Subject: Hand staple gun for fine-wire staples

Hello,

We sell tools to upholsterers, picture framers and people who hang blinds and displays. We need a light hand staple gun for them, one staple per squeeze, powered by the hand alone. We expect to sell 100,000 a year and want to pay no more than 8 euros each, packed, at your gate.

It must take standard type 53 staples: crown 11.4 mm, wire 0.75 by 0.6 mm, legs 4 to 8 mm, in glued strips of 125, which are 94 mm long. It should sink 8 mm legs flush in softwood. Peak effort at the end of the handle should stay below 60 N, because some users fire all day.

Framers work beside edges. The staple's centre line should come within 3 mm of a lip 5 mm high, and within 10 mm of a tall wall.

For the tool pouch, please keep it within 180 by 105 by 40 mm when closed, and below 450 g loaded. It must stay closed in the pouch, and it must be possible to close it without wasting a staple. It should also hang from a belt 3 mm thick. Four fingers need a space at least 80 mm long and 18 mm high.

Reloading should leave no loose parts in the hand, and the user should see when the strip is nearly used up. We need a place for our name, at least 30 by 8 mm.

It will live in dry, dusty workshops. We expect 100,000 shots into softwood, and people will sometimes fire it empty. A strong user may bear down on the closed handle with 300 N; nothing should break.

Regards,
Purchasing, hand tools

**Design reasoning**

**What one squeeze has to do**

The blade must rise clear of the strip, let one staple in, and come down fast. An 8 mm staple hangs with its crown 11.0 mm above the sole, so I set the lift at 12.9 mm, which clears the strip by 1.9 mm. The firing spring pushes with 48 N at rest and 155 N at the top. That stores (48 + 155)/2 × 12.9 mm = 1.3 J. Whether this sinks 8 mm legs flush is for trials to show.

The other load cases are 300 N on the closed handle, and an empty shot, where the tool itself must absorb all the energy.

**Turning a squeeze into a lift**

A handle hinged at the rear moves its front the same way as the hand, so it would need a second lever to lift the blade. I put the pivot between hand and blade, at 36 mm from the nose. One folded steel lever then does the job, which also suits the price. The handle ends 113 mm behind the pivot and the lifting tongue acts 27 to 30 mm in front of it. Peak effort at the end is (155 × 27.7 + 26 × 16.5)/113 = 42 N before friction; the 26 N is the return spring.

The same tongue is the trigger. Its front corner swings on a radius of 30.19 mm. When it has lifted the driver 12.9 mm it stands 11.9 mm above the pivot, so it is √(30.19² − 11.9²) = 27.7 mm in front of it. That is the back face of the driver, and the tongue slips out. When the blade clears the strip, at 11 mm, the tongue still overlaps by 0.75 mm.

The lever's pivot holes are slots, 3.3 mm longer than the pin needs. They let the tongue give way rearward when it returns past the driver. They also answer the wasted staple: the user draws the raised handle back and closes it without lifting the driver.

**A spring that lies in the grip**

A coil of this rate, 13 mm across in 2 mm wire, needs about 46 mm of height above the driver. It would take the place of the lever's front end and push against the nose's roof. Leaf springs lie in the grip bar, which the hand needs anyway.

Four leaves of 1.21 by 13 mm reach 70 mm forward from a fulcrum pin, and their tails rest on a pin 35 mm behind it. At release the stress over the fulcrum is 155 × 70/(4 × 13 × 1.21²/6) = 855 MPa. A single leaf of the same stiffness would be 1.9 mm thick and reach about 1,350 MPa, too much for 100,000 shots.

The fulcrum carries 465 N and the tail pin 310 N. Plastic would creep under the standing part of that, so two steel plates 0.91 mm thick carry the mechanism. The same plate serves both sides.

**Stopping the driver**

The driver is 0.61 mm spring strip, thinner than one staple. It has one window for the leaves' tongues and another for the lever's. The bridge between them lands on the leaves, and the leaves land on a polyurethane buffer. The tongues are only 6 mm wide, which leaves 3.2 mm of strip on each side of their window.

**One staple at a time**

The blade runs in a 0.72 mm track between a hardened front guide and the turned-up roof of the magazine channel. The exit is 0.85 mm: one 0.75 mm staple passes, two cannot.

A magazine rail that comes right out is simple, but it leaves a loose part in the hand. This one slides 96 mm and stops, enough for the 94 mm strip to drop in from below. The pusher and its spring travel with it. Two barbed wings on an acetal release hold it shut, and a pinch frees them. An oval window in the nose shows the pusher when about 12 staples are left.

**Edges, knocks and the hand**

The guide is itself the front of the foot, so the staple's centre line lies 1.6 mm behind it. The foot is cut back about 6 mm high; above that the nose bulges forward.

Die-cast aluminium all over would weigh more and need paint everywhere. ABS all over would put thin plastic lips at the front of the foot, which is knocked against frames. So the nose shells are A380 aluminium, and the rear shells and handle cover are ABS. ABS tongues lie under the nose shells, and cast pegs pass through them into the steel plates.

An acetal catch, worked by a thumb button, hooks into the closed lever. A bent wire clip takes the belt. An aluminium badge of 37 by 10.5 mm sits in a recess on the nose.

**Processes at 100,000 a year**

- Sheet steel pieces come from dies. The chassis plate gets its outline and holes in one stroke, so the pins line up. Folded pieces need bend radii and reliefs.
- The leaves are hardened after forming, so no forming stress stays in the bend. The driver is cut from tempered strip, so it has only one shallow bend.
- Nose shells are die cast, with 1.5 degrees of draft outside and 3 inside. Plastic pieces are injection moulded. Both kinds of shell split on the centre plane.
- Shoulder pins are cold headed, and the clip is bent on a CNC wire bender.
- Two dowels and eight ST2.9 tapping screws are bought, the screws in two lengths.

**Order of assembly**

1. Set the shoulder pins, channel, guide and buffer seat in one plate. Lay in the leaves, slack, with the driver hooked on. Add the second plate and rivet the pins over.
2. Press the leaves' tails up and insert the rest pin, which gives the preload.
3. Add the handle, pivot pin and return spring, then slide in the magazine.
4. Add the catch, near rear shell, name window, clip and far rear shell. Close the nose shells and drive the screws.
5. Snap in the button, glue on the badge and load staples.

**Check against the brief**

- Closed size: met, 160 by 95 by 36 mm with the clip, within 180 by 105 by 40.
- Mass below 450 g: met, about 350 g by design and no more than 390 g loaded by estimate.
- Type 53 strip of 125, legs to 8 mm: met.
- 8 mm legs flush in softwood: to be tested, with 1.3 J. If that falls short, the leaves must store more.
- Effort below 60 N: to be tested; 42 N without friction. A hand nearer the pivot needs more.
- Edge distance: met, 1.6 mm at a 5 mm lip (limit 3) and 8 mm at a tall wall (limit 10).
- Finger space: met, about 99 mm long and at least 21 mm high, for 80 by 18.
- Stays closed, and closes without a shot: met, but the user must draw the handle back first. Simply squeezed shut, it fires.
- Belt of 3 mm: to be tested. The clip leaves about 4 mm at the front of the rear post but only 1.8 mm at its tip, and the housing swells by 2 mm just below it, so belt and wire must both give a little. If they don't, the clip must stand further out, for which the width limit leaves 4 mm.
- No loose parts, sight of the strip, place for the name: met, with a rail that stops at 96 mm, a view of the last 12 staples or so, and 37 by 10.5 mm for 30 by 8.
- 100,000 shots: to be tested. I estimate about 400,000 for the driver and 500,000 for the leaves, which have no margin for endless life. Wear of the lever's tongue, of soft DC01, isn't worked out; it may need case hardening.
- Empty shots: not met yet, still to be tested, and the weakest point. The driver may crack after as few as 1,400, while 100,000 shots use up 800 strips, and two empty squeezes after each make 1,600. Before release, a softer buffer or a stronger driver must be worked out and proved by firing empty; the softer buffer would let the blade run further out of the sole, and needs more room under the driver's wings and the leaves, which would otherwise strike steel. The model still has the present buffer and driver, and lacks that extra room.
- 300 N on the handle: to be tested. The skirts land on narrow shoulders, and the rear post bends until it settles on the release, 0.6 mm below. The stress in both must be worked out before release.
- Dry, dusty workshops: to be tested. The blade has only 0.11 mm of play in its track; if dust jams it there, the track needs a way out for it.
- 8 euros: not costed; pieces, assembly and packing must still be priced. Stamped steel, ABS at the rear, one plate for both sides and one screw diameter serve it.

Two tolerances need watching. With all play taken rearward the driver can trip at about 13.6 mm, and its slot ends at 13.7 mm. The tolerances of all pieces between must be added up against that 0.1 mm, or the slot made longer. A loose magazine latch can open the exit to about 1.1 mm, still less than two staples.

design.py (build123d, millimetres) builds the pieces and their assembly, and ends with product, the parts list, where each made piece names the folder of its shop programs. Its other words: bodies: what moves as one, the first standing still; joins: how the copies of a body hold; joints: a tree, each at 0 in the pose drawn; after: joints that move first; holds_by: the pair that keeps a setting, or hand, or load; stops: copies that meet at the end of a range; followers: pushed along until they touch; springs: their two ends; order: each copy with the way it comes from, and how far; show: about six seconds of the product at work; stands: false if it is held, hung or bolted down; comes_out: pulls right out; digs: goes into the ground; limbs: a latch, tab or flap that bends as part of its piece; yearly: how many are made in a year; spec: the ratings, loads, sizes and flows of such a product. Part 1 of 2:

FILE: design.py
"""Hand staple gun for type 53 staples, with its handle locked down."""
from math import cos, radians, sin, tan

from build123d import *

LENGTH, HEIGHT = 160, 95

# Outlines are corners (x, z, radius) in side view; widths are measured from the centre plane.
# Shells
THICK, HALF, WALL = 27, 11.5, 2
INNER = HALF - WALL
EDGE, BLEND = 3.5, 3  # rounds on the outline and at the finger opening
DRAFT, DRAFT_IN, DRAFT_RIB = 1.5, 3, 1
FOOT_X, JOINT_GAP = 6.4, 0.4
NOSE_ROUND = [(3.5, -20), (110, -20), (110, 107), (18, 92.5, 150), (3.5, 88, 4.5), (-2, 43, 255), (3.5, 0)]
UPPER_JOINT = [(75.5, 41.5), (54.5, 74.5, 150), (33, HEIGHT + 0.5)]
LOWER_JOINT = [(90.5, 0), (84.5, 19.5)]
NOSE_TRIM = [(FOOT_X, 0, 1), *LOWER_JOINT, *UPPER_JOINT, (30, 98), (-5, 98), (-5, 10.5), (FOOT_X, 7.5, 1.5)]
NECK_GAP_Z = 88.3
FOOT_WALL, LIP_Z, LIP_Y = 1.5, 1.1, 6  # the sole's lips carry the rail
OPENING = [(65, 19, 120), (135, 19, 3), (135, 42, 5), (96, 40.5, 200), (60, 42, 25), (36, 47.5, 11), (36, 20.5, 12)]
CROWN = [(0, 0, 0), (6, 0.9, 0.5), (12, 3.4, 2.4), (14, 4.7, 3.3)]  # width, how far the opening has grown, and moved forward in the nose
REAR = [(50, 0), (151.5, 0), (155, 27, 190), (150, 65.5, 4), (113, 67.5, 400), (50, 61)]
CREASE, CREASE_DEPTH = [(50, 56), (113, 62.5, 400), (160, 60), (160, 75), (50, 75)], 0.6
FLARE = [(117.5, -9), (165, -9), (165, 16.5), (117.5, 16.5, 6)]  # the rear shells swell round the release
TONGUES = [[(58.5, 47.2, 3), (75.5, 47.2), (69, 57.4), (58.5, 57.4, 3)], [(77, 3.6, 3), (92.5, 3.6), (89.6, 13.2), (77, 13.2, 3)]]  # under the nose shells
TONGUE_PEGS, TONGUE_PEG_D = [(64, 52.3), (82.5, 8.2)], 4.6  # cast on the nose shells; they pass through the tongues into the chassis
BADGE_AT, BADGE_SIZE, BADGE_T = (30.5, 66), (37, 10.5), 0.46
PEEP_AT, PEEP_SIZE = (14, 8.5), (7, 4)
TICK_X, TICK_Z, TICK_PITCH, TICKS, MARK_DEPTH = 19.5, (7, 10.5), 5, 14, 0.3
ARROW = [(0, 8), (1.5, 13), (0.5, 13), (0.5, 17), (-0.5, 17), (-0.5, 13), (-1.5, 13)]
NOSE_SCREWS, REAR_SCREWS = [(20, 24), (29.8, 80.5)], [(98, 47.3), (145, 31)]  # driven from the far side
CAST_PILOT_D = 2.5  # wider in aluminium than in plastic
SCREW_D, PILOT_D, CLEAR_D, HEAD_D, HEAD_Y, BOSS_D, PAD_D = 2.9, 2.3, 3.2, 6, 8.9, 6.2, 9.4  # for ST2.9 tapping screws

# The staple path fits type 53 staples: crown 11.4, wire 0.75 x 0.6
CROWN_W, LEG, WIRE_T, WIRE_W, STAPLES = 11.4, 8, 0.6, 0.75, 125
GUIDE_T, DRIVER_T = 1.21, 0.61  # sheets are stock gauges
TRACK, EXIT_GAP = 0.72, 0.85  # behind the guide: the blade's track is narrower than one staple, the exit a little wider
GUIDE_BACK = FOOT_X + GUIDE_T
MAG_X, TRACK_X, DRIVER_X = GUIDE_BACK + EXIT_GAP, GUIDE_BACK + TRACK, GUIDE_BACK + 0.04
STRIP_X = DRIVER_X + DRIVER_T  # the strip waits against the blade
CHANNEL_IN, CHANNEL_T, CHANNEL_R, CHANNEL_Z, CHANNEL_END = 11.7, 0.91, 0.5, (2.6, 11.35), 140
TRACK_TOP, FOLD_X, FOLD_GAP = 19, 10.3, 0.3  # the channel's roof turns up as the track's back wall
CHANNEL_PEEP = (14.5, 7.2, 7, 3.2)  # x, z, length, width
PEGS, PEG_D, PEG_H = [(x, 6.2) for x in (24, 70, 130)], 3, 0.5  # half-shears that hold the channel in the chassis
RAIL_W, RAIL_T, RAIL_R, RAIL_Z, RAIL_END, RAIL_TRAVEL = 9.7, 0.76, 1.15, (1.7, 10.4), 149.3, 96
FLANGE_X, FLANGE_Y, LUG_L, LUG_Y, SLOT_W = 13, 7.45, 6, 9.1, 3  # the rail's flanges, stop lugs and slot
NOSE_X, NOSE_Z, TOE_L, TOE_ANGLE = (11.3, 12), 0.3, 2.2, 18  # the rail's nose reaches down to the sole, and is toed in to find the strip
TOE_X = MAG_X + RAIL_T / 2 * sin(radians(TOE_ANGLE)) + TOE_L * cos(radians(TOE_ANGLE))
RAIL_STOP, KEY_T, KEY_Z = FLANGE_X + LUG_L + RAIL_TRAVEL, 1.4, (5.5, 10.5)  # a rib that stops the drawn rail, and keys each rear shell to the chassis
ANCHOR_X, HOOK_Z, HOOK_D, TAB_Z = 13, 5.7, 1, 3.8  # tabs that the feed spring hooks into
PUSHER_L, PUSHER_T, PUSHER_R, PUSHER_IN, PUSHER_Z, PUSHER_TAB = 36, 0.61, 0.5, 10.16, 4, 2.8
PUSHER_TRAVEL, PUSHER_SPARE, PUSHER_REACH = STAPLES * WIRE_W, 1, 0.2  # it runs on far enough to pinch the last staple against the guide
PUSHER_NOSE = (0.5, 8.5)  # its top is set back down to this height, so that the blade pushes it aside when empty
PUSHER_X = STRIP_X + PUSHER_TRAVEL
RAIL_SLOT = (STRIP_X - PUSHER_REACH + PUSHER_L - PUSHER_T, PUSHER_X + PUSHER_L + PUSHER_SPARE)
FEED_OD, FEED_WIRE, FEED_X = 7.4, 0.5, ANCHOR_X + RAIL_T
FEED_L = PUSHER_X + PUSHER_L - PUSHER_T - FEED_X

# Firing mechanism: the lever lifts the driver against the leaves, until its tongue slips out
PLATE_T = 0.91
PLATE_IN = CHANNEL_IN / 2 + CHANNEL_T
PLATE_OUT = PLATE_IN + PLATE_T
PIN_D, PIN_END_D, PIN_HEAD, REST_D, DOWEL_L = 4, 2.5, (3.8, 1.1), 3, 18
PIVOT, SWING, SQUEEZE = (36, 63.5), 32.5, 0.75  # degrees above and below the locked pose
SHIFT, SHIFT_ANGLE = 3.3, 6  # the lever shifts back to reset, or to close without firing; its slots slope, so that the load seats it forward
SHIFT_WAY = Vector(1, 0).rotate(Axis.Z, SHIFT_ANGLE)
STROKE, OVERLIFT, OVERRUN = 12.9, 0.8, 2.5  # spare slot above for a late release, and below while the buffer gives
LEAVES, LEAF_T, LEAF_W, LEAF_Z, LEAF_SLOPE, LEAF_R, LEAF_X = 4, 1.21, 13, 51.5, 5.2, 30, (5.2, 116)
LEAF_TONGUE, LEAF_EARS = 6, (104, 108)  # narrow tongues leave the driver its strength beside their window
LEAF_PLAY, WINDOW_R = 0.4, 0.6  # beside and above the tongues, which tilt in that window as they rise
LEAF_WAIST = [(9.5, LEAF_TONGUE, 2), (12, 9.8, 2), (22, 8.6, 30), (44, 8.6, 30), (70, LEAF_W, 30)]  # x, width, radius: the waist rises between the lever's cheeks
FULCRUM, REST = (78, LEAF_Z + LEAVES * LEAF_T + PIN_D / 2), (113, LEAF_Z - REST_D / 2)  # pins over and under the leaves
RIVETS = [FULCRUM, (113, 59.2), (14, 16), (140.6, 14.8)]  # shoulder pins that hold the plates together, and against both ends of the channel
LEAF_KNEE, LEAF_PRELOAD = FULCRUM[0] - 1, 4.8  # degrees more camber when free: 48 N and 270 MPa at rest, 155 N and 850 MPa at release
LEAF_TIP_Z = LEAF_Z - (LEAF_KNEE - DRIVER_X) * tan(radians(LEAF_SLOPE))
LEVER_T, LEVER_R, LEVER_W, LEVER_TOP, LEVER_X = 1.52, 0.8, 13.1, 76.5, (8.75, 132.8)
WEB_W = LEVER_W - 2 * (LEVER_T + LEVER_R)
CHEEK = [(12.4, LEVER_TOP), (12.4, 71, 1), (29, 58.6, 5), (40, 58.6, 5), (46, 66.4, 5), (70, 66.4, 20), (90, 68.4, 20),
         (127, 68.4, 1), (127, LEVER_TOP)]
EYE_W, EYE_X, EYE_Z, EYE_END = 4.8, 128.3, 70, 68.2  # takes the lock's hook
SPRING_X, SPRING_OD, RETURN_WIRE, SPRING_TOP, SPRING_TAB = 19.5, 9, 0.9, 88.8, (3.4, 4)
BLADE_W, BLADE_Z, HEAD_W, WING_Z = 11.3, 14, 13.2, (54, 65.5)
RAMP_Z, RAMP_L, RAMP_R, RAMP_ANGLE = 67, 5.2, 3.1, 12  # the driver's bent top leads the returning tongue past it
WING_SLOT = (WING_Z[0] - OVERRUN, WING_Z[1] + STROKE + OVERLIFT)
LIFT_W, LIFT_Z, LIFT_H = 7.6, 62.5, 5.5  # the lever's tongue, and the top and height of its window: it lies 2.4 deep there, and still 0.75 when the blade clears the staples
STOP_PEG, STOP_PEG_H = (22, 70), 0.9  # stops the raised handle on the chassis
STOP_AT, STOP_SLOPE = Vector(PIVOT) + (Vector(STOP_PEG) - Vector(PIVOT)).rotate(Axis.Z, SWING), radians(SWING + SHIFT_ANGLE)
STOP_EDGE = [(x, STOP_AT.Y + (x - STOP_AT.X) * tan(STOP_SLOPE) - PEG_D / 2 / cos(STOP_SLOPE), 1) for x in (27.5, 18.3)]
GUIDE_TOP, GUIDE_FOOT, GUIDE_TABS, TAB_L, TAB_Y = 42, 11, (19.5, 37), 5, 7.9
SEAT_T, SEAT_R, SEAT_X, SEAT_Z, SEAT_TAB = 1.52, 2.3, (8.4, 28), (32, 40), 6
BUFFER_X, BUFFER_SIZE, BUFFER_PEG = sum(SEAT_X) / 2, 11.5, 4
ARM_TOP = 13.4  # of the plate beside the channel
PLATE = [(8.7, 1.8, 0.5), (FLANGE_X, 1.8, 0.4), (FLANGE_X, CHANNEL_Z[0]), (136, CHANNEL_Z[0], 1), (144.4, 12.5, 3), (144.4, 18.6, 3), (139, 18.6, 2),
         (133.8, ARM_TOP, 2), (40, ARM_TOP, 10), (28.5, 22, 10), (28.5, 42, 10), (41, 50, 10), (50, 49, 10), (60, 46.3, 10), (73, 45.5), (94.7, 45, 1),
         (94.7, 50.6, 3.2), (101.3, 50.6, 3.2), (101.3, 45, 1), (117.5, 45, 2), (117.5, 64.1, 2), (100, 63.45, 50), (78, 61.5, 50), (66, 60, 20), (44.5, 62.5, 2),
         (41.5, 70, 5), (27.5, 70, 2), *STOP_EDGE, (18.3, 72, 5), (13, 81.5, 2), (5.6, 81.5, 1), (2.6, 45, 100), (5, 12, 1), (8.7, 12, 0.5)]  # its top edge bears the rear shells' roof
PLATE_PEEP = (11, 18.5, 5, 10.5)
PLATE_HOLES = [(PIVOT, PIN_D + 0.1), (REST, REST_D + 0.1), (NOSE_SCREWS[0], BOSS_D + 0.5), *[(at, PIN_END_D + 0.1) for at in RIVETS],
               *[(at, TONGUE_PEG_D) for at in TONGUE_PEGS], (PEGS[0], PEG_D + 0.05), *[(at, PEG_D + 0.15) for at in PEGS[1:]]]  # the front peg sets the blade's track

# Handle cover
GRIP_HALF, NECK_HALF, GRIP_ROUND, GRIP_WALL = 11, 8.4, 5.5, 2.3
GRIP_TOP = [(50, 50), (160, 50), (160, 85), (134, 85.5, 150), (100, 89, 250), (68.5, 86.5, 12), (62, 91, 8), (50, 93)]
GRIP = [(60.5, 70, 2), (63, 68), (65.5, 63.5, 2), (84, 65.5, 2), (85.5, 66.5), (115, 67.3, 400), (149.5, 66.8), (148.5, 75), (149.5, 76.5), (146, 93), (58, 93)]
GRIP_LINE = [(40, 69.5), (113, 77.5, 400), (170, 74.5), (170, 50), (40, 50)]
GRIP_STEPS, SKIRT_X = [(0, 0, 0.5, 45), (3.7, 0.4, 1.2, 78), (4.2, 0.45, 1.8, 50)], 83  # below the line, from and to depth, slope
NECK = [(44.5, 74), (48, 64.5, 2), (58, 63, 10), (66, 64), (66, 81), (61, 81), (56, 78.5, 4), (44.5, 83.3)]
NECK_ROOM = [(42, 50), (70, 50), (70, 84), (61.6, 88.5), (61.2, 78.4), (56, 76.8, 4), (44, 81.8), (42.4, 81.8)]
GRIP_ROOM, HANDLE_SCREWS, HANDLE_RIBS = (67.5, 148, 8), (85, 115), (72, 100, 126)

# Lock: (s, v) runs along and across its slot, from the locked button
LOCK_AT, LOCK_ANGLE, LOCK_TRAVEL = (129.5, 52.5), 30, 7
BUTTON_D, RECESS_W, RECESS_S, RECESS_DEPTH, DIMPLE_D, RIM_W = 7.5, 8, (-9, 1.5), 2, 3.5, 1.6
BUTTON_Y = HALF - RECESS_DEPTH + 0.2
STEM_S, STEM_NECK, STEM_V, PRONG_T, SNAP_H = (0.8, 4.4), 2.4, 1.8, 1.2, 0.8  # the button's stem forks into a plain prong and a barbed one
CATCH_T, CATCH_Y, CATCH_PEGS, CATCH_PEG_D = 4, 7.6, (1.4, 13), 6
CATCH = [(-2.7, 4.4, 1), (-2.7, -1, 1), (-0.5, -3.2, 1), (1.5, -3.2), (1.5, -6, 1.5), (12.9, -6), (14.2, -6.95, 0.5), (16.8, -6.95, 0.5), (18.1, -6),
         (18.1, -4.2, 0.5), (4, -4.2, 0.6), (4, -2.8, 0.6), (11, -2.8), (11, 4.4, 1)]  # with its detent arm
HOOK = [(-5, 0, 1), (1.2, 0), (1.2, 17.2), (7.2, 20.7, 0.4), (1, 23, 1), (-4, 17.5, 2)]  # (x, z) from the locked button; its top is a lead-in
DETENT_POST, DETENT_ROOT, DETENT_LIFT, DETENT_W = (12, -9.2), (4.5, -5.1), 5.5, 3  # the arm clicks over a screw boss, and rises between the grooves' rims

# Magazine release, name window and belt clip
RELEASE = [(125.5, 0, 1), (151.5, 0, 1), (153, 11.5, 10), (153, 14), (125.5, 14, 6)]
PAD_X, PAD_Z = (127.5, 143.5), (2.5, 11.5)  # finger pads
RELEASE_WALL, RELEASE_SCREW = 2.2, 144.8
BARB_X, BARB_Z, BARB_Y, BARB_H, PINCH = (120, 123), (3.5, 9.5), (9.4, 10.65), 1.35, 3.4  # barbs on the wings, which a pinch turns by 3.4 degrees
WEDGE, WEDGE_PLAY = 15, 0.05  # barbs and ledges meet on a slope, with room to snap out at the rail's front stop; in a tight tool the wings wedge the rail there
NAME_X, NAME_Z = (100.5, 126), (16.5, 19.5)
NAME_HALF, NAME_TAB = 4.8, (2.5, 6, 1.1)
NAME_NIB = (1.1, 3.6, 2.5)  # stands in the nail notch
CLIP_D, CLIP_Z, CLIP_SPAN, CLIP_R, CLIP_FRONT = 2.5, 31, 16, 3.5, 128.5
CLIP_Y, CLIP_LEAN, CLIP_SOCKET = (-21, 1.4, 9), 12, 142
CLIP_RADII = [CLIP_R] * 3 + [CLIP_SPAN / 2 - 0.01] * 2 + [CLIP_R] * 3


def shape(corners):
    """A face from corners (x, y), each with its radius if it is round."""
    points, ends = [Vector(c[:2]) for c in corners], []
    for k, (p, c) in enumerate(zip(points, corners)):
        come, go = (p - points[k - 1]).normalized(), (points[(k + 1) % len(points)] - p).normalized()
        reach = c[2] * tan(radians(come.get_angle(go)) / 2) if len(c) > 2 else 0
        ends.append((p - come * reach, come, p + go * reach))
    edges = []
    for k, (start, come, end) in enumerate(ends):
        if start != ends[k - 1][2]:
            edges.append(Edge.make_line(ends[k - 1][2], start))
        if start != end:
            edges.append(Edge.make_tangent_arc(start, come, end))
    face = Face(Wire(edges))
    return face if face.normal_at().Z > 0 else shape(corners[::-1])


def symmetric(side):
    """A whole outline from the corners of its +x half."""
    return side + [(-x, *rest) for x, *rest in side[::-1]]


def about_x(side):
    """A whole plan from the corners of its +y half."""
    return side + [(x, -y, *r) for x, y, *r in side[::-1]]


def grown(face, by):
    with BuildSketch() as sketch:
        add(face)
        offset(amount=by, kind=Kind.INTERSECTION)
    return sketch.face()


def oval(at, length, width=None, angle=0):
    """A round-ended slot, or a circle."""
    with BuildSketch() as sketch:
        with Locations(at):
            SlotOverall(length, width, rotation=angle) if width else Circle(length / 2)
    return sketch.face()


def oblong(x0, x1, z0, z1, *r):
    return shape([(x0, z0, *r), (x1, z0, *r), (x1, z1, *r), (x0, z1, *r)])


def prism(face, start, end, draft=DRAFT):
    """A side-view face drawn out on the near side, from one width to another, narrowing as it goes."""
    solid = Solid.extrude_taper(face, (0, 0, abs(end - start)), draft) if draft else Solid.extrude(face, (0, 0, abs(end - start)))
    return Plane.XZ.offset(start) * (solid if end > start else solid.mirror(Plane.XY))


def rounded(face, half, radius, keep, draft=DRAFT):
    """A drafted slab whose outer edges are rounded where keep says so."""
    slab = prism(face, 0, half, draft)
    return slab.fillet(radius, [e for e in slab.faces().sort_by(Axis.Y)[0].edges() if keep(e.center())])


def folded(path, t, r):
    """The section of sheet t thick along its middle line, with inside radius r."""
    with BuildSketch() as sketch:
        with BuildLine():
            FilletPolyline(path, radius=r + t / 2)
        trace(line_width=t)
    return sketch.sketch


def both_sides(solid):
    return solid.fuse(solid.mirror(Plane.XZ))


def on_lock(s, v=0):
    a = radians(LOCK_ANGLE)
    return LOCK_AT[0] + s * cos(a) - v * sin(a), LOCK_AT[1] + s * sin(a) + v * cos(a)


def lock_slot(s0, s1, width):
    return oval(on_lock((s0 + s1) / 2), s1 - s0 + width, width, LOCK_ANGLE)


def leaf_under(x):
    return LEAF_Z - (LEAF_KNEE - x) * tan(radians(LEAF_SLOPE))


def opening(wall, forward):
    """The finger opening with its crowned flanks, or the wall's inside round it."""
    with BuildPart() as hole:
        for y, grow, move in CROWN:
            with BuildSketch(Plane.XZ.offset(y)):
                with Locations((-move * forward, 0)):
                    add(grown(shape(OPENING), grow + wall * (1 + y / 40) + 0.01))
        loft()
    return hole.part


def pierced(slab, forward):
    """A slab with the finger opening, blended into its flank."""
    slab -= opening(0, forward)
    flank = [e for face in slab.faces().group_by(Axis.Y)[0] for e in face.edges()]
    return slab.fillet(BLEND, [e for e in flank if e.geom_type == GeomType.BSPLINE and 10 < e.center().Z < 55 and 20 < e.center().X < 145])


def screw_bosses(places, draft):
    """Bosses that meet on the centre plane."""
    return [prism(oval(at, BOSS_D + 0.5), INNER + 0.5, 0, draft) for at in places]


def screw_pads(places):
    return [prism(oval(at, PAD_D), INNER + 0.5, PLATE_OUT, DRAFT_IN) for at in places]


def screw_holes(places, far, pilot, depth):
    """Pilot holes in the near shell, clearance holes in the far one."""
    return [prism(oval(at, CLEAR_D + 0.3 if far else pilot + 0.1), 0, HALF if far else depth, DRAFT_RIB) for at in places]


def head_seats(places):
    return [prism(oval(at, HEAD_D + 0.3), HALF + 1, HEAD_Y, 2) for at in places]


def pin_pad(at, d):
    """A ring that takes a pin's end and presses on the chassis."""
    return prism(oval(at, d + 4), INNER + 0.5, PLATE_OUT, DRAFT_IN) - prism(oval(at, d + 0.3), PLATE_OUT, INNER, DRAFT_IN)


def nose_round(wall, draft):
    return rounded(grown(shape(NOSE_ROUND), -wall) if wall else shape(NOSE_ROUND), HALF - wall, EDGE - wall, lambda c: c.X < 100 and c.Z > -15, draft)


def nose_outside(far):
    """The nose shell as a solid half, with all that the die's cavity forms."""
    with BuildPart() as nose:
        add(pierced(nose_round(0, DRAFT), 1))
        add(prism(shape(NOSE_TRIM), 0, HALF + 1), mode=Mode.INTERSECT)
        fillet([e for e in nose.edges() if e.center().X > 25 and e.center().Y < -1 and e.center().Z > 50 and e.center().X + e.center().Z > 115], 1)
        add(prism(oval(PEEP_AT, PEEP_SIZE[0] + 0.3, PEEP_SIZE[1] + 0.3), HALF + 1, INNER - 0.01, 5), mode=Mode.SUBTRACT)
        if far:
            add(head_seats(NOSE_SCREWS), mode=Mode.SUBTRACT)
        else:
            add(prism(grown(oval(BADGE_AT, *BADGE_SIZE), 1.3), HALF + 0.2, HALF - BADGE_T - 0.1, 50), mode=Mode.SUBTRACT)
            ticks = [TICK_X + k * TICK_PITCH for k in range(TICKS)]
            add(prism(oblong(ticks[0], ticks[-1], TICK_Z[0] + 0.3, TICK_Z[1] - 0.3), HALF, HALF - MARK_DEPTH / 2, 50), mode=Mode.SUBTRACT)
            add([prism(oblong(x - 0.45, x + 0.45, *TICK_Z), HALF, HALF - MARK_DEPTH, 35) for x in ticks], mode=Mode.SUBTRACT)
            add(prism(Pos(DRIVER_X + DRIVER_T / 2, 0) * shape(ARROW), HALF, HALF - MARK_DEPTH, 35), mode=Mode.SUBTRACT)
    return nose.part


def rail_gap(x0):
    """The sole is open between the lips that carry the rail."""
    return prism(oblong(x0, LENGTH, -3, 11), 0, LIP_Y, DRAFT_IN)

def nose_hollow(far):
    """All that the die's core forms in a nose shell."""
    x0, x1, (top_x, top_z) = FOOT_X + FOOT_WALL, 100, UPPER_JOINT[-1]
    walls = [(x0, LIP_Z), (x1, LIP_Z), (x1, NECK_GAP_Z), (top_x + 5.3, NECK_GAP_Z), (top_x - 5, top_z + 2.2), (-5, top_z + 2.2), (-5, 12.5), (x0, 9.2)]
    with BuildPart() as room:
        add(nose_round(WALL, DRAFT_IN))
        add(prism(shape(walls), 0, HALF, DRAFT_IN), mode=Mode.INTERSECT)
        add(opening(WALL, 1), mode=Mode.SUBTRACT)
        fillet([e for e in room.faces().sort_by(Axis.Y)[0].edges() if e.center().Z < 55 and e.center().X > 20], 0.6)
        add(rail_gap(FOOT_X - 0.5))
    with BuildPart() as inside:
        add([*screw_bosses(NOSE_SCREWS, 2.5), *screw_pads(NOSE_SCREWS), pin_pad(PIVOT, PIN_D)])
        add([prism(oval(at, TONGUE_PEG_D), INNER + 0.5, PLATE_IN + 0.1, DRAFT_IN) for at in TONGUE_PEGS])
        for x in (SPRING_X - 3.4, SPRING_X + 3.4):  # ribs that seat the return spring
            add(prism(oblong(x - 1.2, x + 1.2, SPRING_TOP - 2.8, 96), INNER + 0.5, 0, DRAFT_IN))
        add(prism(oblong(SPRING_X - 6, SPRING_X + 6, 84, SPRING_TOP), 0, HALF, 0.5) & Pos(SPRING_X, 0, 85) * Cylinder(SPRING_OD / 2 + 0.3, 12), mode=Mode.SUBTRACT)
    with BuildPart() as hollow:
        add(room.part - inside.part)
        add(screw_holes(NOSE_SCREWS, far, CAST_PILOT_D, 7.8))
    return hollow.part


def make_near_nose_shell():
    return nose_outside(False) - nose_hollow(False)


def make_far_nose_shell():
    return (nose_outside(True) - nose_hollow(True)).mirror(Plane.XZ)


def rear_round(half, wall, draft):
    return rounded(grown(shape(REAR), -wall) if wall else shape(REAR), half - wall, EDGE - wall, lambda c: c.X > 55 and c.Z > 3, draft)


def rear_screws():
    return [*REAR_SCREWS, on_lock(*DETENT_POST)]


def rear_outside(far):
    """The rear shell as a solid half, with all that the mould's cavity forms."""
    joint = [(x + JOINT_GAP, *rest) for x, *rest in LOWER_JOINT + UPPER_JOINT]
    bay_x, bay_z = RELEASE[0][0] - 0.6, RELEASE[-1][1] + 0.6  # under a heavy hand the rear post settles on the release
    with BuildPart() as rear:
        add(pierced(rear_round(HALF, 0, DRAFT), 0))
        add(prism(shape(CREASE), HALF, HALF - CREASE_DEPTH, 40), mode=Mode.SUBTRACT)
        add(rounded(shape(FLARE), THICK / 2, 2, lambda c: c.X < 160 and c.Z > -5) & rear_round(THICK / 2, 0, DRAFT))
        add(prism(shape([(joint[0][0] + 1.5, -5), *joint[1:], (LENGTH, HEIGHT), (LENGTH, -5)]), 0, THICK), mode=Mode.INTERSECT)
        add([prism(shape(t), 0, INNER - 0.05) for t in TONGUES])
        add([prism(oval(at, TONGUE_PEG_D + 0.15), INNER + 0.5, PLATE_OUT - 0.01, DRAFT_IN) for at in TONGUE_PEGS], mode=Mode.SUBTRACT)
        add(prism(shape([(bay_x, -5), (LENGTH, -5), (LENGTH, bay_z), (bay_x, bay_z, 6.6)]), THICK / 2 + 0.5, 0, DRAFT_RIB), mode=Mode.SUBTRACT)
        with BuildSketch(Plane.XZ):  # a nail notch at the name window
            add(shape([(NAME_X[0] - 4, 19.6), (NAME_X[0] + 0.5, 18.4), (NAME_X[0] + 0.5, 21)]))
        extrude(amount=2.5, taper=1, mode=Mode.SUBTRACT)
        if far:
            add(head_seats(rear_screws()), mode=Mode.SUBTRACT)
        else:
            add(prism(lock_slot(*RECESS_S, RECESS_W + 2 * RIM_W + 1), 0, HALF, 3))  # the recess's rim stands out of the grip's crown
            add(prism(lock_slot(*RECESS_S, RECESS_W + 0.4), HALF + 1, HALF - RECESS_DEPTH, 3), mode=Mode.SUBTRACT)
            add(prism(lock_slot(*RECESS_S, RECESS_W + 1.4), HALF, HALF - 0.8, 45), mode=Mode.SUBTRACT)
            slot = Pos(LOCK_AT) * Rot(0, 0, LOCK_ANGLE) * oblong(STEM_S[0] - LOCK_TRAVEL - 0.4, RECESS_S[1], -STEM_V - 0.4, STEM_V + 0.4, 0.5)
            for gap in (oval(on_lock(RECESS_S[1]), RECESS_W - 0.1), slot):  # the stem's slot shows beside the button
                add(prism(gap, HALF - 1, PLATE_OUT + 0.32, 3), mode=Mode.SUBTRACT)
            add(prism(oval(on_lock(RECESS_S[0] + 0.3), DIMPLE_D), HALF - RECESS_DEPTH, HALF - RECESS_DEPTH - 0.3, 60), mode=Mode.SUBTRACT)
    return rear.part


def rear_hollow(far):
    """All that the mould's core forms in a rear shell."""
    groove = (CATCH_PEGS[0] - LOCK_TRAVEL + 0.15, CATCH_PEGS[1] - 0.15)
    legs = [(CLIP_SOCKET, CLIP_Z + way * CLIP_SPAN / 2) for way in (-1, 1)]
    pocket = BARB_Y[1] + BARB_H + 0.3
    ledge_x = BARB_X[1] + WEDGE_PLAY - (HALF + 1 - BARB_Y[1]) * tan(radians(WEDGE))
    with BuildPart() as room:
        add(rear_round(HALF, WALL, DRAFT))
        add(prism(oblong(55, 148, LIP_Z + 0.25, 10), 0, INNER))
        add(opening(WALL, 0), mode=Mode.SUBTRACT)
        add(rail_gap(60))
        add(prism(oblong(BARB_X[0] - 0.6, 128, LIP_Z + 0.25, 13), 0, BARB_Y[1] + 0.15))
        add(prism(oblong(BARB_X[0] - 0.6, BARB_X[1] + 1, LIP_Z + 0.25, 11), 0, pocket))
        add(prism(oblong(ledge_x, 130, -2, 15), HALF + 1, BARB_Y[1] + 0.15, WEDGE), mode=Mode.SUBTRACT)  # the ledge that the barb catches
        add(prism(oblong(LOCK_AT[0] + HOOK[0][0] - LOCK_TRAVEL + 0.4, LOCK_AT[0] + HOOK[1][0] + 0.4, 60, 70), 0, CATCH_T / 2 + 0.3))
        add(prism(oblong(NAME_X[0] - 0.2, NAME_X[1] + 0.2, 14, 22), 0, NAME_HALF + 0.1))
    with BuildPart() as inside:
        add([*screw_bosses(rear_screws(), 1.5), pin_pad(REST, REST_D)])
        add([prism(grown(shape(t), 0.3), INNER + 0.5, PLATE_OUT, DRAFT) for t in TONGUES])
        add([prism(oblong(RAIL_STOP, RAIL_STOP + KEY_T, *z), INNER + 0.5, y, 0.5) for z, y in (((0, 17), PLATE_OUT), (KEY_Z, PLATE_IN + 0.1))])
        add(prism(oblong(RAIL_STOP + 0.5, RELEASE[0][0], 0, BARB_Z[0] - 0.3), THICK / 2, PLATE_OUT, 0.5))  # backs the stop, and the lip under the drawn rail
        for x in (NAME_X[0] - 2, NAME_X[1] + 0.6):
            add(prism(oblong(x, x + 1.4, ARM_TOP + 0.1, 19), INNER + 0.5, 0, 0.5))
        add(prism(lock_slot(*groove, CATCH_PEG_D + 3.7), INNER + 0.5, CATCH_T / 2 + 0.2, 0.5) - prism(lock_slot(*groove, CATCH_PEG_D + 0.3), 1, INNER + 1, 0.5))
        x, z = on_lock(groove[1])
        add(prism(oblong(x - 3, x + 3.5, z + CATCH_PEG_D / 2 + 0.4, z + 7), INNER + 0.5, CATCH_T / 2 + 0.3, 0.5))  # ties the groove to the roof
        if far:
            add(screw_pads(rear_screws()))
            add([prism(oval(at, CLIP_D + 3), INNER + 0.5, CLIP_Y[1] + CLIP_R, DRAFT_RIB) for at in legs])
        else:
            add(prism(lock_slot(*RECESS_S, RECESS_W + 3), INNER + 0.5, PLATE_OUT + 0.33, 3))
            add([prism(oblong(x + 2, LENGTH, z - 0.7, z + 0.7), INNER + 0.5, 0, 0.5) for x, z in legs])  # keep the clip in its sockets
    with BuildPart() as hollow:
        add(room.part - inside.part)
        add(screw_holes(rear_screws(), far, PILOT_D, INNER))
        add(prism(oblong(NAME_X[0] - NAME_TAB[0] - 0.2, NAME_X[1] + NAME_TAB[0] + 0.2, NAME_Z[0] - 0.1, NAME_Z[0] + NAME_TAB[2] + 0.1), 0, NAME_TAB[1] / 2 + 0.1, 0.5))
        add(prism(oblong(NAME_X[0] - NAME_TAB[0] - 0.1, NAME_X[0], NAME_Z[0] + 0.5, 22), 0, NAME_NIB[1] / 2 + 0.2))
        if far:
            for x, z in legs:
                add(prism(oval((x, z), CLIP_D + 0.3), 0, CLIP_Y[2] + 0.2, 0.5))
                add(prism(oblong(149, LENGTH, z - CLIP_D / 2 - 0.1, z + CLIP_D / 2 + 0.1), 0, CLIP_Y[1] + CLIP_D / 2 + 0.1, 0.5))
    return hollow.part


def make_near_rear_shell():
    return rear_outside(False) - rear_hollow(False)


def make_far_rear_shell():
    return (rear_outside(True) - rear_hollow(True)).mirror(Plane.XZ)


def grip_round(wall):
    top = grown(shape(GRIP_TOP), -wall) if wall else shape(GRIP_TOP)
    return rounded(top, GRIP_HALF - wall, GRIP_ROUND - wall, lambda c: c.Z > 80, 3)


def handle_hollow():
    """The hollow of the handle cover, open downward."""
    x0, x1, half = GRIP_ROOM
    with BuildPart() as wide:
        with BuildSketch(Plane.YZ.offset(x0)):
            add(shape([(-half - 0.15, 55), (half + 0.15, 55), (half - 0.3, 92), (-half + 0.3, 92)]))
        extrude(amount=x1 - x0 + 5)
        add(both_sides(grip_round(GRIP_WALL)), mode=Mode.INTERSECT)
        add(both_sides(prism(shape([(x0 - 0.1, 55), (x1 + 2, 55), (x1 - 4.5, 92), (x0 + 0.6, 92)]), 0, HALF, 0)), mode=Mode.INTERSECT)
    with BuildPart() as room:
        with BuildSketch(Plane.YZ.offset(40)):
            add(shape([(-LEVER_W / 2 - 0.4, 55), (LEVER_W / 2 + 0.4, 55), (LEVER_W / 2 + 0.05, 92), (-LEVER_W / 2 - 0.05, 92)]))
        extrude(amount=32)
        add(both_sides(prism(shape(NECK_ROOM), 0, HALF, 0)), mode=Mode.INTERSECT)
        add(wide.part)
        with BuildSketch(Plane.XY.offset(LEVER_TOP)):  # bosses and ribs that stand on the lever
            with Locations([(x, 0) for x in HANDLE_SCREWS]):
                Circle(BOSS_D / 2 - 0.2)
            with Locations([(x, 0) for x in HANDLE_RIBS]):
                Rectangle(1.1, THICK)
        extrude(amount=12, taper=-0.6, mode=Mode.SUBTRACT)
        with BuildSketch(Plane.XY.offset(LEVER_TOP)):
            with Locations([(x, 0) for x in HANDLE_SCREWS]):
                Circle(PILOT_D / 2 + 0.05)
        extrude(amount=8.6, taper=0.5)
    return room.part


def handle_outside():
    with BuildPart() as half:
        add(grip_round(0))
        add(prism(shape(GRIP), 0, HALF, 2), mode=Mode.INTERSECT)
        fillet([e for e in half.edges() if e.center().X > 146 and e.center().Y < -1 and e.center().Z > 77], 2)
        band, skirt, rear = (prism(Pos(0, -drop) * shape(GRIP_LINE), GRIP_HALF - start, GRIP_HALF - end, slope) for drop, start, end, slope in GRIP_STEPS)
        add([band, skirt, rear & prism(oblong(SKIRT_X, 170, 50, 90), GRIP_HALF, GRIP_HALF - 2, 50)], mode=Mode.SUBTRACT)
        add(rounded(shape(NECK), NECK_HALF, 1.5, lambda c: c.Z > 77 and c.X < 61))
    return both_sides(half.part)


def make_handle_cover():
    return handle_outside() - handle_hollow()


def release_hollow():
    """The space between the release's wings, round the boss that carries the rail. The rail's end butts on its back wall."""
    out, x, top = THICK / 2 - RELEASE_WALL, RELEASE[0][0], RAIL_Z[1] - RAIL_T
    with BuildPart() as room:
        with BuildSketch(Plane.XY.offset(30)):
            add(grown(shape(about_x([(BARB_X[0] - 2, BARB_Y[0]), (x + 1.5, BARB_Y[0]), (x + 4, out), (RAIL_END + 0.02, out, 1)])), 0.26))
        extrude(amount=-31, taper=0.55)
        with BuildSketch(Plane.XY.offset(-1)):
            with Locations((RELEASE_SCREW, 0)):
                Circle(BOSS_D / 2)
                Rectangle(8, 1.6, align=(Align.MIN, Align.CENTER))
        extrude(amount=top + 1, taper=0.6, mode=Mode.SUBTRACT)
        with BuildSketch(Plane.XY.offset(top)):
            with Locations((RELEASE_SCREW, 0)):
                Circle(PILOT_D / 2 + 0.05)
        extrude(amount=-top - 1, taper=0.5)
    return room.part


def release_outside():
    (x0, x1), (z0, z1), y = BARB_X, BARB_Z, BARB_Y[1]
    tip = x1 - BARB_H * tan(radians(WEDGE))
    with BuildPart() as barb:
        with BuildSketch():
            add(shape([(x0, 0), (x0, 0.3 - y), (tip - 0.3, -y - BARB_H), (tip, -y - BARB_H), (x1, -y), (x1 + 5, -y), (x1 + 5, 0)]))
        extrude(amount=12)
        add(prism(oblong(x0, x1 + 5, z0, z1), 0, THICK / 2, 0.6), mode=Mode.INTERSECT)
    with BuildPart() as half:
        add(rounded(shape(RELEASE), THICK / 2, 0.8, lambda c: True, 0.6))
        add(prism(oblong(*PAD_X, *PAD_Z, 4.2), THICK / 2, THICK / 2 - 0.3, 60), mode=Mode.SUBTRACT)
        add(barb.part)
    return both_sides(half.part)


def make_magazine_release():
    return release_outside() - release_hollow()


def make_lock_catch():
    (first, second), (s0, s1) = CATCH_PEGS, STEM_S
    with BuildPart() as half:
        add(prism(shape(CATCH), 0, CATCH_T / 2, 1))
        add(prism(oblong(DETENT_ROOT[0] + 0.5, 20, -8, -3.6), CATCH_T / 2, DETENT_W / 2, 1), mode=Mode.SUBTRACT)
        add(prism(Rot(0, 0, -LOCK_ANGLE) * shape(HOOK), 0, CATCH_T / 2, 1))
        add(prism(oval(((first + second) / 2, 0), second - first + CATCH_PEG_D, CATCH_PEG_D), 0, CATCH_Y, 0.6))  # runs in the shells' grooves
        add(prism(oblong(s1 + 1.5, second + 1.3, -1.6, 1.6, 1.2), CATCH_Y, 0.8, 1), mode=Mode.SUBTRACT)
        add(prism(grown(oblong(s0, s1, -STEM_V, STEM_V), 0.13), CATCH_Y, 0, 0.5), mode=Mode.SUBTRACT)
    return both_sides(half.part)


def make_lock_button():
    (s0, s1), r, y = STEM_S, BUTTON_D / 2, CATCH_Y + 0.1
    with BuildPart() as button:
        with BuildSketch():
            add(shape([(0, 0.1 - BUTTON_Y), (r, -BUTTON_Y), (r, -BUTTON_Y - 2.8, 1.2), (0, -BUTTON_Y - 3)]))
        revolve(axis=Axis.Y)
        with BuildSketch():
            add(shape([(s0, -BUTTON_Y - 0.5), (s0 + STEM_NECK, -BUTTON_Y - 0.5), (s0 + STEM_NECK, -y), (s1, 1 - y), (s1, y), (s1 + SNAP_H, y),
                       (s1 + SNAP_H, y + 0.2), (s1 - 0.1, y + 1.4), (s1 - PRONG_T, y + 1.4), (s1 - PRONG_T, -1, 0.5), (s0 + PRONG_T, -1, 0.5),
                       (s0 + PRONG_T, y), (s0, y)]))
        extrude(amount=STEM_V, both=True, taper=1)
    return button.part


def make_name_window():
    (x0, x1), (z0, z1) = NAME_X, NAME_Z
    with BuildPart() as window:
        with BuildSketch(Plane.XY.offset(z0)):
            add(oblong(x0, x1, -NAME_HALF, NAME_HALF, 1.5))
        extrude(amount=z1 - z0, taper=1)
        fillet(window.faces().sort_by(Axis.Z)[-1].edges(), 0.6)
        with BuildSketch(Plane.XY.offset(z0)):
            add(oblong(x0 - NAME_TAB[0], x1 + NAME_TAB[0], -NAME_TAB[1] / 2, NAME_TAB[1] / 2, 0.5))
        extrude(amount=NAME_TAB[2], taper=1)
        with BuildSketch(Plane.XY.offset(z0)):
            add(oblong(x0 - NAME_TAB[0], x0 - NAME_TAB[0] + NAME_NIB[0], -NAME_NIB[1] / 2, NAME_NIB[1] / 2, 0.3))
        extrude(amount=NAME_NIB[2], taper=1)
    return window.part


def make_badge():
    with BuildPart() as badge:
        with BuildSketch():
            SlotOverall(*BADGE_SIZE)
        extrude(amount=BADGE_T)
    return badge.part


def clip_path():
    """The corners of the wire's middle line, from one socket to the other."""
    x, (near, leg, end) = LENGTH - CLIP_D / 2, CLIP_Y
    side = [(CLIP_SOCKET, end), (CLIP_SOCKET, leg), (x, leg), (x, near), (CLIP_FRONT, near + (x - CLIP_FRONT) * tan(radians(CLIP_LEAN)))]
    return [(*p, CLIP_Z + CLIP_SPAN / 2) for p in side] + [(*p, CLIP_Z - CLIP_SPAN / 2) for p in side[::-1]]


def make_belt_clip():
    with BuildPart() as clip:
        with BuildLine() as path:
            FilletPolyline(clip_path(), radius=CLIP_RADII)
        with BuildSketch(Plane(clip_path()[0], z_dir=(0, -1, 0))):
            Circle(CLIP_D / 2)
        sweep(path=path.wire())
    return clip.part


def plate_windows():
    """Slots of the chassis plate: x from, x to, z from, z to. They take the driver, guide, seat, leaves and shell keys, and show the staples.
    Driver, guide and keys bear on the edge that their load pushes them to. The leaves' ears have room to lie slack until the rest pin is in."""
    return [(GUIDE_BACK, GUIDE_BACK + PLATE_T + 0.01, *WING_SLOT),
            *[(FOOT_X, GUIDE_BACK + 0.08, z - TAB_L / 2 - 0.05, z + TAB_L / 2 + 0.05) for z in GUIDE_TABS],
            (BUFFER_X - SEAT_TAB / 2 - 0.05, BUFFER_X + SEAT_TAB / 2 + 0.05, SEAT_Z[1] - SEAT_T, SEAT_Z[1] + 0.1),
            (LEAF_EARS[0] - 0.15, LEAF_EARS[1] + 0.15, LEAF_Z - 2.8, LEAF_Z + LEAVES * LEAF_T + 0.3),
            (RAIL_STOP - 0.1, RAIL_STOP + KEY_T, KEY_Z[0] - 0.15, KEY_Z[1] + 0.15), PLATE_PEEP]

def make_chassis_plate():
    with BuildPart() as plate:
        with BuildSketch():
            add(shape(PLATE))
            add([oblong(*w) for w in plate_windows()] + [oval(*h) for h in PLATE_HOLES], mode=Mode.SUBTRACT)
        extrude(amount=PLATE_T)
    return plate.part


def make_shoulder_pin():
    """As riveted over both plates."""
    (head, high), r = PIN_HEAD, PIN_END_D / 2
    with BuildPart() as pin:
        with BuildSketch(Plane.XZ):
            half = [(PIN_D / 2, PLATE_IN), (r, PLATE_IN), (r, PLATE_OUT), (head / 2, PLATE_OUT), (head / 2, PLATE_OUT + high, 0.6), (0, PLATE_OUT + high)]
            add(shape(about_x(half[::-1])))
        revolve(axis=Axis.Z)
    return pin.part


def make_dowel(d):
    with BuildPart() as pin:
        Cylinder(d / 2, DOWEL_L)
        chamfer(pin.edges().filter_by(GeomType.CIRCLE), 0.3)
    return pin.part


def driver_outline():
    x = HEAD_W / 2
    return symmetric([(BLADE_W / 2, 0), (BLADE_W / 2, BLADE_Z, 2), (x, BLADE_Z + 2, 2), (x, WING_Z[0], 0.4), (TAB_Y, WING_Z[0], 0.4),
                      (TAB_Y, WING_Z[1], 0.4), (x, WING_Z[1], 0.4), (x, RAMP_Z + RAMP_L, 1.5)])


def driver_windows():
    """One for the leaves, one above it for the lever's tongue. The bridge between them lands on the leaves and stops the driver after a shot."""
    lower, upper, z = LEAF_TONGUE / 2 + LEAF_PLAY, LIFT_W / 2 + 0.3, LEAF_TIP_Z + LEAVES * LEAF_T + LEAF_PLAY
    return [symmetric([(lower, LEAF_TIP_Z, WINDOW_R), (lower, z, WINDOW_R)]), symmetric([(upper, LIFT_Z - LIFT_H, WINDOW_R), (upper, LIFT_Z, 0.2)])]


def make_driver():
    mid, a = DRIVER_T / 2, radians(RAMP_ANGLE)
    with BuildPart() as driver:
        with BuildSketch(Plane.YZ):
            add(folded([(0, mid), (RAMP_Z, mid), (RAMP_Z + RAMP_L * cos(a), mid - RAMP_L * sin(a))], DRIVER_T, RAMP_R))
        extrude(amount=TAB_Y, both=True)
        with BuildSketch():
            add(shape(driver_outline()))
            add([shape(w) for w in driver_windows()], mode=Mode.SUBTRACT)
        extrude(amount=RAMP_L, both=True, mode=Mode.INTERSECT)
    return driver.part


def guide_outline():
    x = CHANNEL_IN / 2 - 0.2
    tabs = [c for z in GUIDE_TABS for c in ((PLATE_IN, z - TAB_L / 2), (TAB_Y, z - TAB_L / 2, 0.5), (TAB_Y, z + TAB_L / 2, 0.5), (PLATE_IN, z + TAB_L / 2))]
    return symmetric([(x, 0, 0.6), (x, GUIDE_FOOT, 0.6), (PLATE_IN, GUIDE_FOOT + 2, 0.6), *tabs, (PLATE_IN, GUIDE_TOP, 1)])


def make_driver_guide():
    with BuildPart() as guide:
        with BuildSketch():
            add(shape(guide_outline()))
        extrude(amount=GUIDE_T)
    return guide.part


def leaf_outline():
    y = LEAF_W / 2
    return about_x([(LEAF_X[0], LEAF_TONGUE / 2, 1), *[(x, w / 2, r) for x, w, r in LEAF_WAIST], (LEAF_EARS[0], y),
                    (LEAF_EARS[0], TAB_Y, 0.6), (LEAF_EARS[1], TAB_Y, 0.6), (LEAF_EARS[1], y), (LEAF_X[1], y, 1)])


def make_leaf_spring():
    with BuildPart() as leaf:
        with BuildSketch(Plane.XZ.shift_origin((0, 0, LEAF_T / 2))):
            add(folded([(0, leaf_under(0)), (LEAF_KNEE, LEAF_Z), (LEAF_X[1], LEAF_Z)], LEAF_T, LEAF_R))
        extrude(amount=TAB_Y, both=True)
        with BuildSketch():
            add(shape(leaf_outline()))
        extrude(amount=HEIGHT, mode=Mode.INTERSECT)
    return leaf.part


def half_shears(places, out, t, high):
    """Pegs pushed out of both walls of a channel, and the pits behind them."""
    pegs = [prism(oval(at, PEG_D), way * out, way * (out + high), 0) for at in places for way in (1, -1)]
    return pegs, [prism(oval(at, PEG_D - 0.1), t - out - high, out - t + high, 0) for at in places]


def make_lever():
    y, z, x = (LEVER_W - LEVER_T) / 2, LEVER_TOP - LEVER_T / 2, LEVER_X[1] - LEVER_T / 2
    tab_w, tab_h = SPRING_TAB
    with BuildPart() as lever:
        with BuildSketch(Plane.YZ):
            add(folded([(-y, 55), (-y, z), (y, z), (y, 55)], LEVER_T, LEVER_R))
        extrude(amount=LEVER_X[1])
        with BuildSketch(Plane.XZ):
            add(shape(CHEEK))
            add(oval(Vector(PIVOT) - SHIFT_WAY * SHIFT / 2, PIN_D + SHIFT + 0.1, PIN_D + 0.1, SHIFT_ANGLE), mode=Mode.SUBTRACT)
        extrude(amount=LEVER_W, both=True, mode=Mode.INTERSECT)
        pegs, pits = half_shears([STOP_PEG], LEVER_W / 2, LEVER_T, STOP_PEG_H)
        add(pegs)
        add(pits, mode=Mode.SUBTRACT)
        with BuildSketch(Plane.XY.offset(LEVER_TOP)):  # the lifting tongue
            add(oblong(LEVER_X[0], CHEEK[0][0] + 1, -LIFT_W / 2, LIFT_W / 2, 0.3))
        extrude(amount=-LEVER_T)
        with BuildSketch(Plane.XZ):  # the lock's eye
            add(folded([(CHEEK[-1][0] - 1, z), (x, z), (x, EYE_END)], LEVER_T, LEVER_R))
        extrude(amount=WEB_W / 2, both=True)
        with BuildSketch(Plane.XZ):
            add(oblong(EYE_X, LEVER_X[1] + 1, EYE_Z, LEVER_TOP + 1))
        extrude(amount=EYE_W / 2, both=True, mode=Mode.SUBTRACT)
        root = SPRING_X - LEVER_T / 2 - LEVER_R
        with BuildSketch(Plane.XY.offset(z)):
            add(oblong(root, root + lanced(tab_h, LEVER_T, LEVER_R), -tab_w / 2, tab_w / 2))
            add([oval((at, 0), CLEAR_D) for at in HANDLE_SCREWS])
        extrude(amount=LEVER_T, both=True, mode=Mode.SUBTRACT)
        with BuildSketch(Plane.XZ):
            add(folded([(root - 1, z), (SPRING_X, z), (SPRING_X, LEVER_TOP + tab_h)], LEVER_T, LEVER_R))
        extrude(amount=tab_w / 2 - 0.01, both=True)
    return lever.part


def lanced(height, t, r):
    """The length of sheet that a tab takes which stands height above the face."""
    return radians(90) * (r + 0.4 * t) + height - r


def make_buffer_seat():
    (x0, x1), (z0, z1), t = SEAT_X, SEAT_Z, SEAT_T
    with BuildPart() as seat:
        with BuildSketch(Plane.XZ):
            add(folded([(x0 + t / 2, z0), (x0 + t / 2, z1 - t / 2), (x1 - t / 2, z1 - t / 2), (x1 - t / 2, z0)], t, SEAT_R))
        extrude(amount=PLATE_IN, both=True)
        with BuildSketch(Plane.XY.offset(z1)):
            add(oblong(BUFFER_X - SEAT_TAB / 2, BUFFER_X + SEAT_TAB / 2, -TAB_Y, TAB_Y, 0.6))
        extrude(amount=-t)
        with Locations((BUFFER_X, 0, z1)):
            Hole(BUFFER_PEG / 2)
    return seat.part


def make_buffer():
    with BuildPart() as buffer:
        with BuildSketch(Plane.XY.offset(SEAT_Z[1])):
            with Locations((BUFFER_X, 0)):
                RectangleRounded(BUFFER_SIZE, BUFFER_SIZE, 1.5)
        extrude(amount=8, taper=2)
        split(bisect_by=Plane((BUFFER_X, 0, leaf_under(BUFFER_X))).rotated((0, -LEAF_SLOPE, 0)), keep=Keep.BOTTOM)
        with BuildSketch(Plane.XY.offset(SEAT_Z[1])):
            with Locations((BUFFER_X, 0)):
                Circle(BUFFER_PEG / 2 + 0.2)  # swells behind the seat and holds
        extrude(amount=-3, taper=1)
    return buffer.part


def make_magazine_channel():
    t, (z0, z1) = CHANNEL_T, CHANNEL_Z
    y = (CHANNEL_IN + t) / 2
    with BuildPart() as channel:
        with BuildSketch(Plane.YZ.offset(MAG_X)):
            add(folded([(-y, z0), (-y, z1 + t / 2), (y, z1 + t / 2), (y, z0)], t, CHANNEL_R))
        extrude(amount=CHANNEL_END - MAG_X)
        with BuildSketch(Plane.XZ):
            add(oblong(0, FOLD_X, z1 - CHANNEL_R - FOLD_GAP, TRACK_TOP))
        extrude(amount=HALF, both=True, mode=Mode.SUBTRACT)
        with BuildSketch(Plane.XZ):  # the back wall of the blade's track
            add(folded([(FOLD_X + 1, z1 + t / 2), (TRACK_X + t / 2, z1 + t / 2), (TRACK_X + t / 2, TRACK_TOP)], t, CHANNEL_R))
        extrude(amount=CHANNEL_IN / 2 - CHANNEL_R, both=True)
        pegs, pits = half_shears(PEGS, PLATE_IN, t, PEG_H)
        add(pegs)
        add(pits, mode=Mode.SUBTRACT)
        with BuildSketch(Plane.XZ):
            add(oval(CHANNEL_PEEP[:2], *CHANNEL_PEEP[2:]))
        extrude(amount=HALF, both=True, mode=Mode.SUBTRACT)
    return channel.part


def make_rail():
    t, (z0, z1) = RAIL_T, RAIL_Z
    y, root, outer, a = (RAIL_W - t) / 2, ANCHOR_X - RAIL_R, t + RAIL_R, radians(TOE_ANGLE)
    with BuildPart() as rail:
        with BuildSketch(Plane.YZ.offset(MAG_X)):
            add(folded(symmetric([(LUG_Y, z0 + t / 2), (y, z0 + t / 2), (y, z1 - t / 2)]), t, RAIL_R))
        extrude(amount=RAIL_END - MAG_X)
        with BuildSketch():
            add(shape(about_x([(MAG_X, RAIL_W / 2), (FLANGE_X, RAIL_W / 2), (FLANGE_X, LUG_Y), (FLANGE_X + LUG_L, LUG_Y), (FLANGE_X + LUG_L, FLANGE_Y), (RAIL_END, FLANGE_Y)])))
            add([oblong(*RAIL_SLOT, -SLOT_W / 2, SLOT_W / 2), oval((RELEASE_SCREW, 0), CLEAR_D)], mode=Mode.SUBTRACT)
            add(oblong(root, root + lanced(z1 - t - TAB_Z, t, RAIL_R), -SLOT_W / 2, SLOT_W / 2), mode=Mode.SUBTRACT)
        extrude(amount=z1, mode=Mode.INTERSECT)
        with BuildSketch(Plane.XZ):  # the folds start behind the nose
            add([oblong(0, NOSE_X[0], 0, z1), oblong(0, FLANGE_X, 0, z0 + outer + 0.4)])
        extrude(amount=HALF, both=True, mode=Mode.SUBTRACT)
        with BuildSketch(Plane.XY.offset(z1)):  # the anvil under the second staple
            add(oblong(MAG_X, NOSE_X[0], outer - RAIL_W / 2, RAIL_W / 2 - outer))
        extrude(amount=-t)
        with BuildSketch(Plane.XY.offset(NOSE_Z)):  # the exit's back wall
            add([folded([(NOSE_X[1], way * y), (TOE_X, way * y), (TOE_X - TOE_L * cos(a), way * (y - TOE_L * sin(a)))], t, RAIL_R) for way in (1, -1)])
        extrude(amount=z1 - outer - FOLD_GAP - NOSE_Z)
        with BuildSketch(Plane.XZ):  # the feed spring's anchor
            add(folded([(root - 1, z1 - t / 2), (ANCHOR_X + t / 2, z1 - t / 2), (ANCHOR_X + t / 2, TAB_Z)], t, RAIL_R))
        extrude(amount=SLOT_W / 2 - 0.01, both=True)
        with Locations(Plane.YZ.offset(FEED_X) * Pos(0, HOOK_Z)):
            Hole(HOOK_D / 2, t)
    return rail.part


def make_pusher():
    t = PUSHER_T
    y, z, x = (PUSHER_IN + t) / 2, RAIL_Z[1] + t / 2, PUSHER_L - t / 2
    with BuildPart() as pusher:
        with BuildSketch(Plane.YZ):
            add(folded([(-y, PUSHER_Z), (-y, z), (y, z), (y, PUSHER_Z)], t, PUSHER_R))
        extrude(amount=PUSHER_L - 2)
        with BuildSketch(Plane.XZ):
            add(shape([(0, PUSHER_NOSE[1]), (PUSHER_NOSE[0], RAIL_Z[1] - PUSHER_R), (PUSHER_NOSE[0], z + t), (0, z + t)]))
        extrude(amount=HALF, both=True, mode=Mode.SUBTRACT)
        with BuildSketch(Plane.XZ):
            add(folded([(PUSHER_L - 3, z), (x, z), (x, TAB_Z)], t, PUSHER_R))
        extrude(amount=PUSHER_TAB / 2, both=True)
        with Locations(Plane.YZ.offset(PUSHER_L) * Pos(0, HOOK_Z)):
            Hole(HOOK_D / 2, t)
    return pusher.part


def coil(outer, wire, length):
    """The room that a coil spring takes as fitted."""
    with BuildPart() as spring:
        with BuildSketch():
            Circle(outer / 2)
            Circle(outer / 2 - wire, mode=Mode.SUBTRACT)
        extrude(amount=length)
    return spring.part


def make_return_spring():
    return coil(SPRING_OD, RETURN_WIRE, SPRING_TOP - LEVER_TOP)


def make_feed_spring():
    return coil(FEED_OD, FEED_WIRE, FEED_L)


def make_staples(count):
    with BuildPart() as strip:
        with BuildSketch(Plane.YZ):
            add(folded(symmetric([((CROWN_W - WIRE_T) / 2, WIRE_T - LEG), ((CROWN_W - WIRE_T) / 2, WIRE_T / 2)]), WIRE_T, 0.2))
        extrude(amount=count * WIRE_W)
        if count > 1:
            with BuildSketch():  # the seams between staples
                with Locations([(k * WIRE_W, way * CROWN_W / 2) for k in range(1, count) for way in (1, -1)]):
                    Polygon((0.15, 0), (0, 0.06), (-0.15, 0), (0, -0.06))
            extrude(amount=LEG, both=True, mode=Mode.SUBTRACT)
    return strip.part


def make_screw(length):
    with BuildPart() as screw:
        with BuildSketch(Plane.XZ):
            add(shape([(0, -length), (0.3, -length), (SCREW_D / 2, 2.3 - length), (SCREW_D / 2, 0), (2.75, 0), (2.75, 2.4, 1.2), (0, 2.4)]))
        revolve(axis=Axis.Z)
        with BuildSketch(Plane.XY.offset(2.4)):
            Rectangle(3, 0.7)
            Rectangle(0.7, 3)
        extrude(amount=-1.4, mode=Mode.SUBTRACT)
    return screw.part
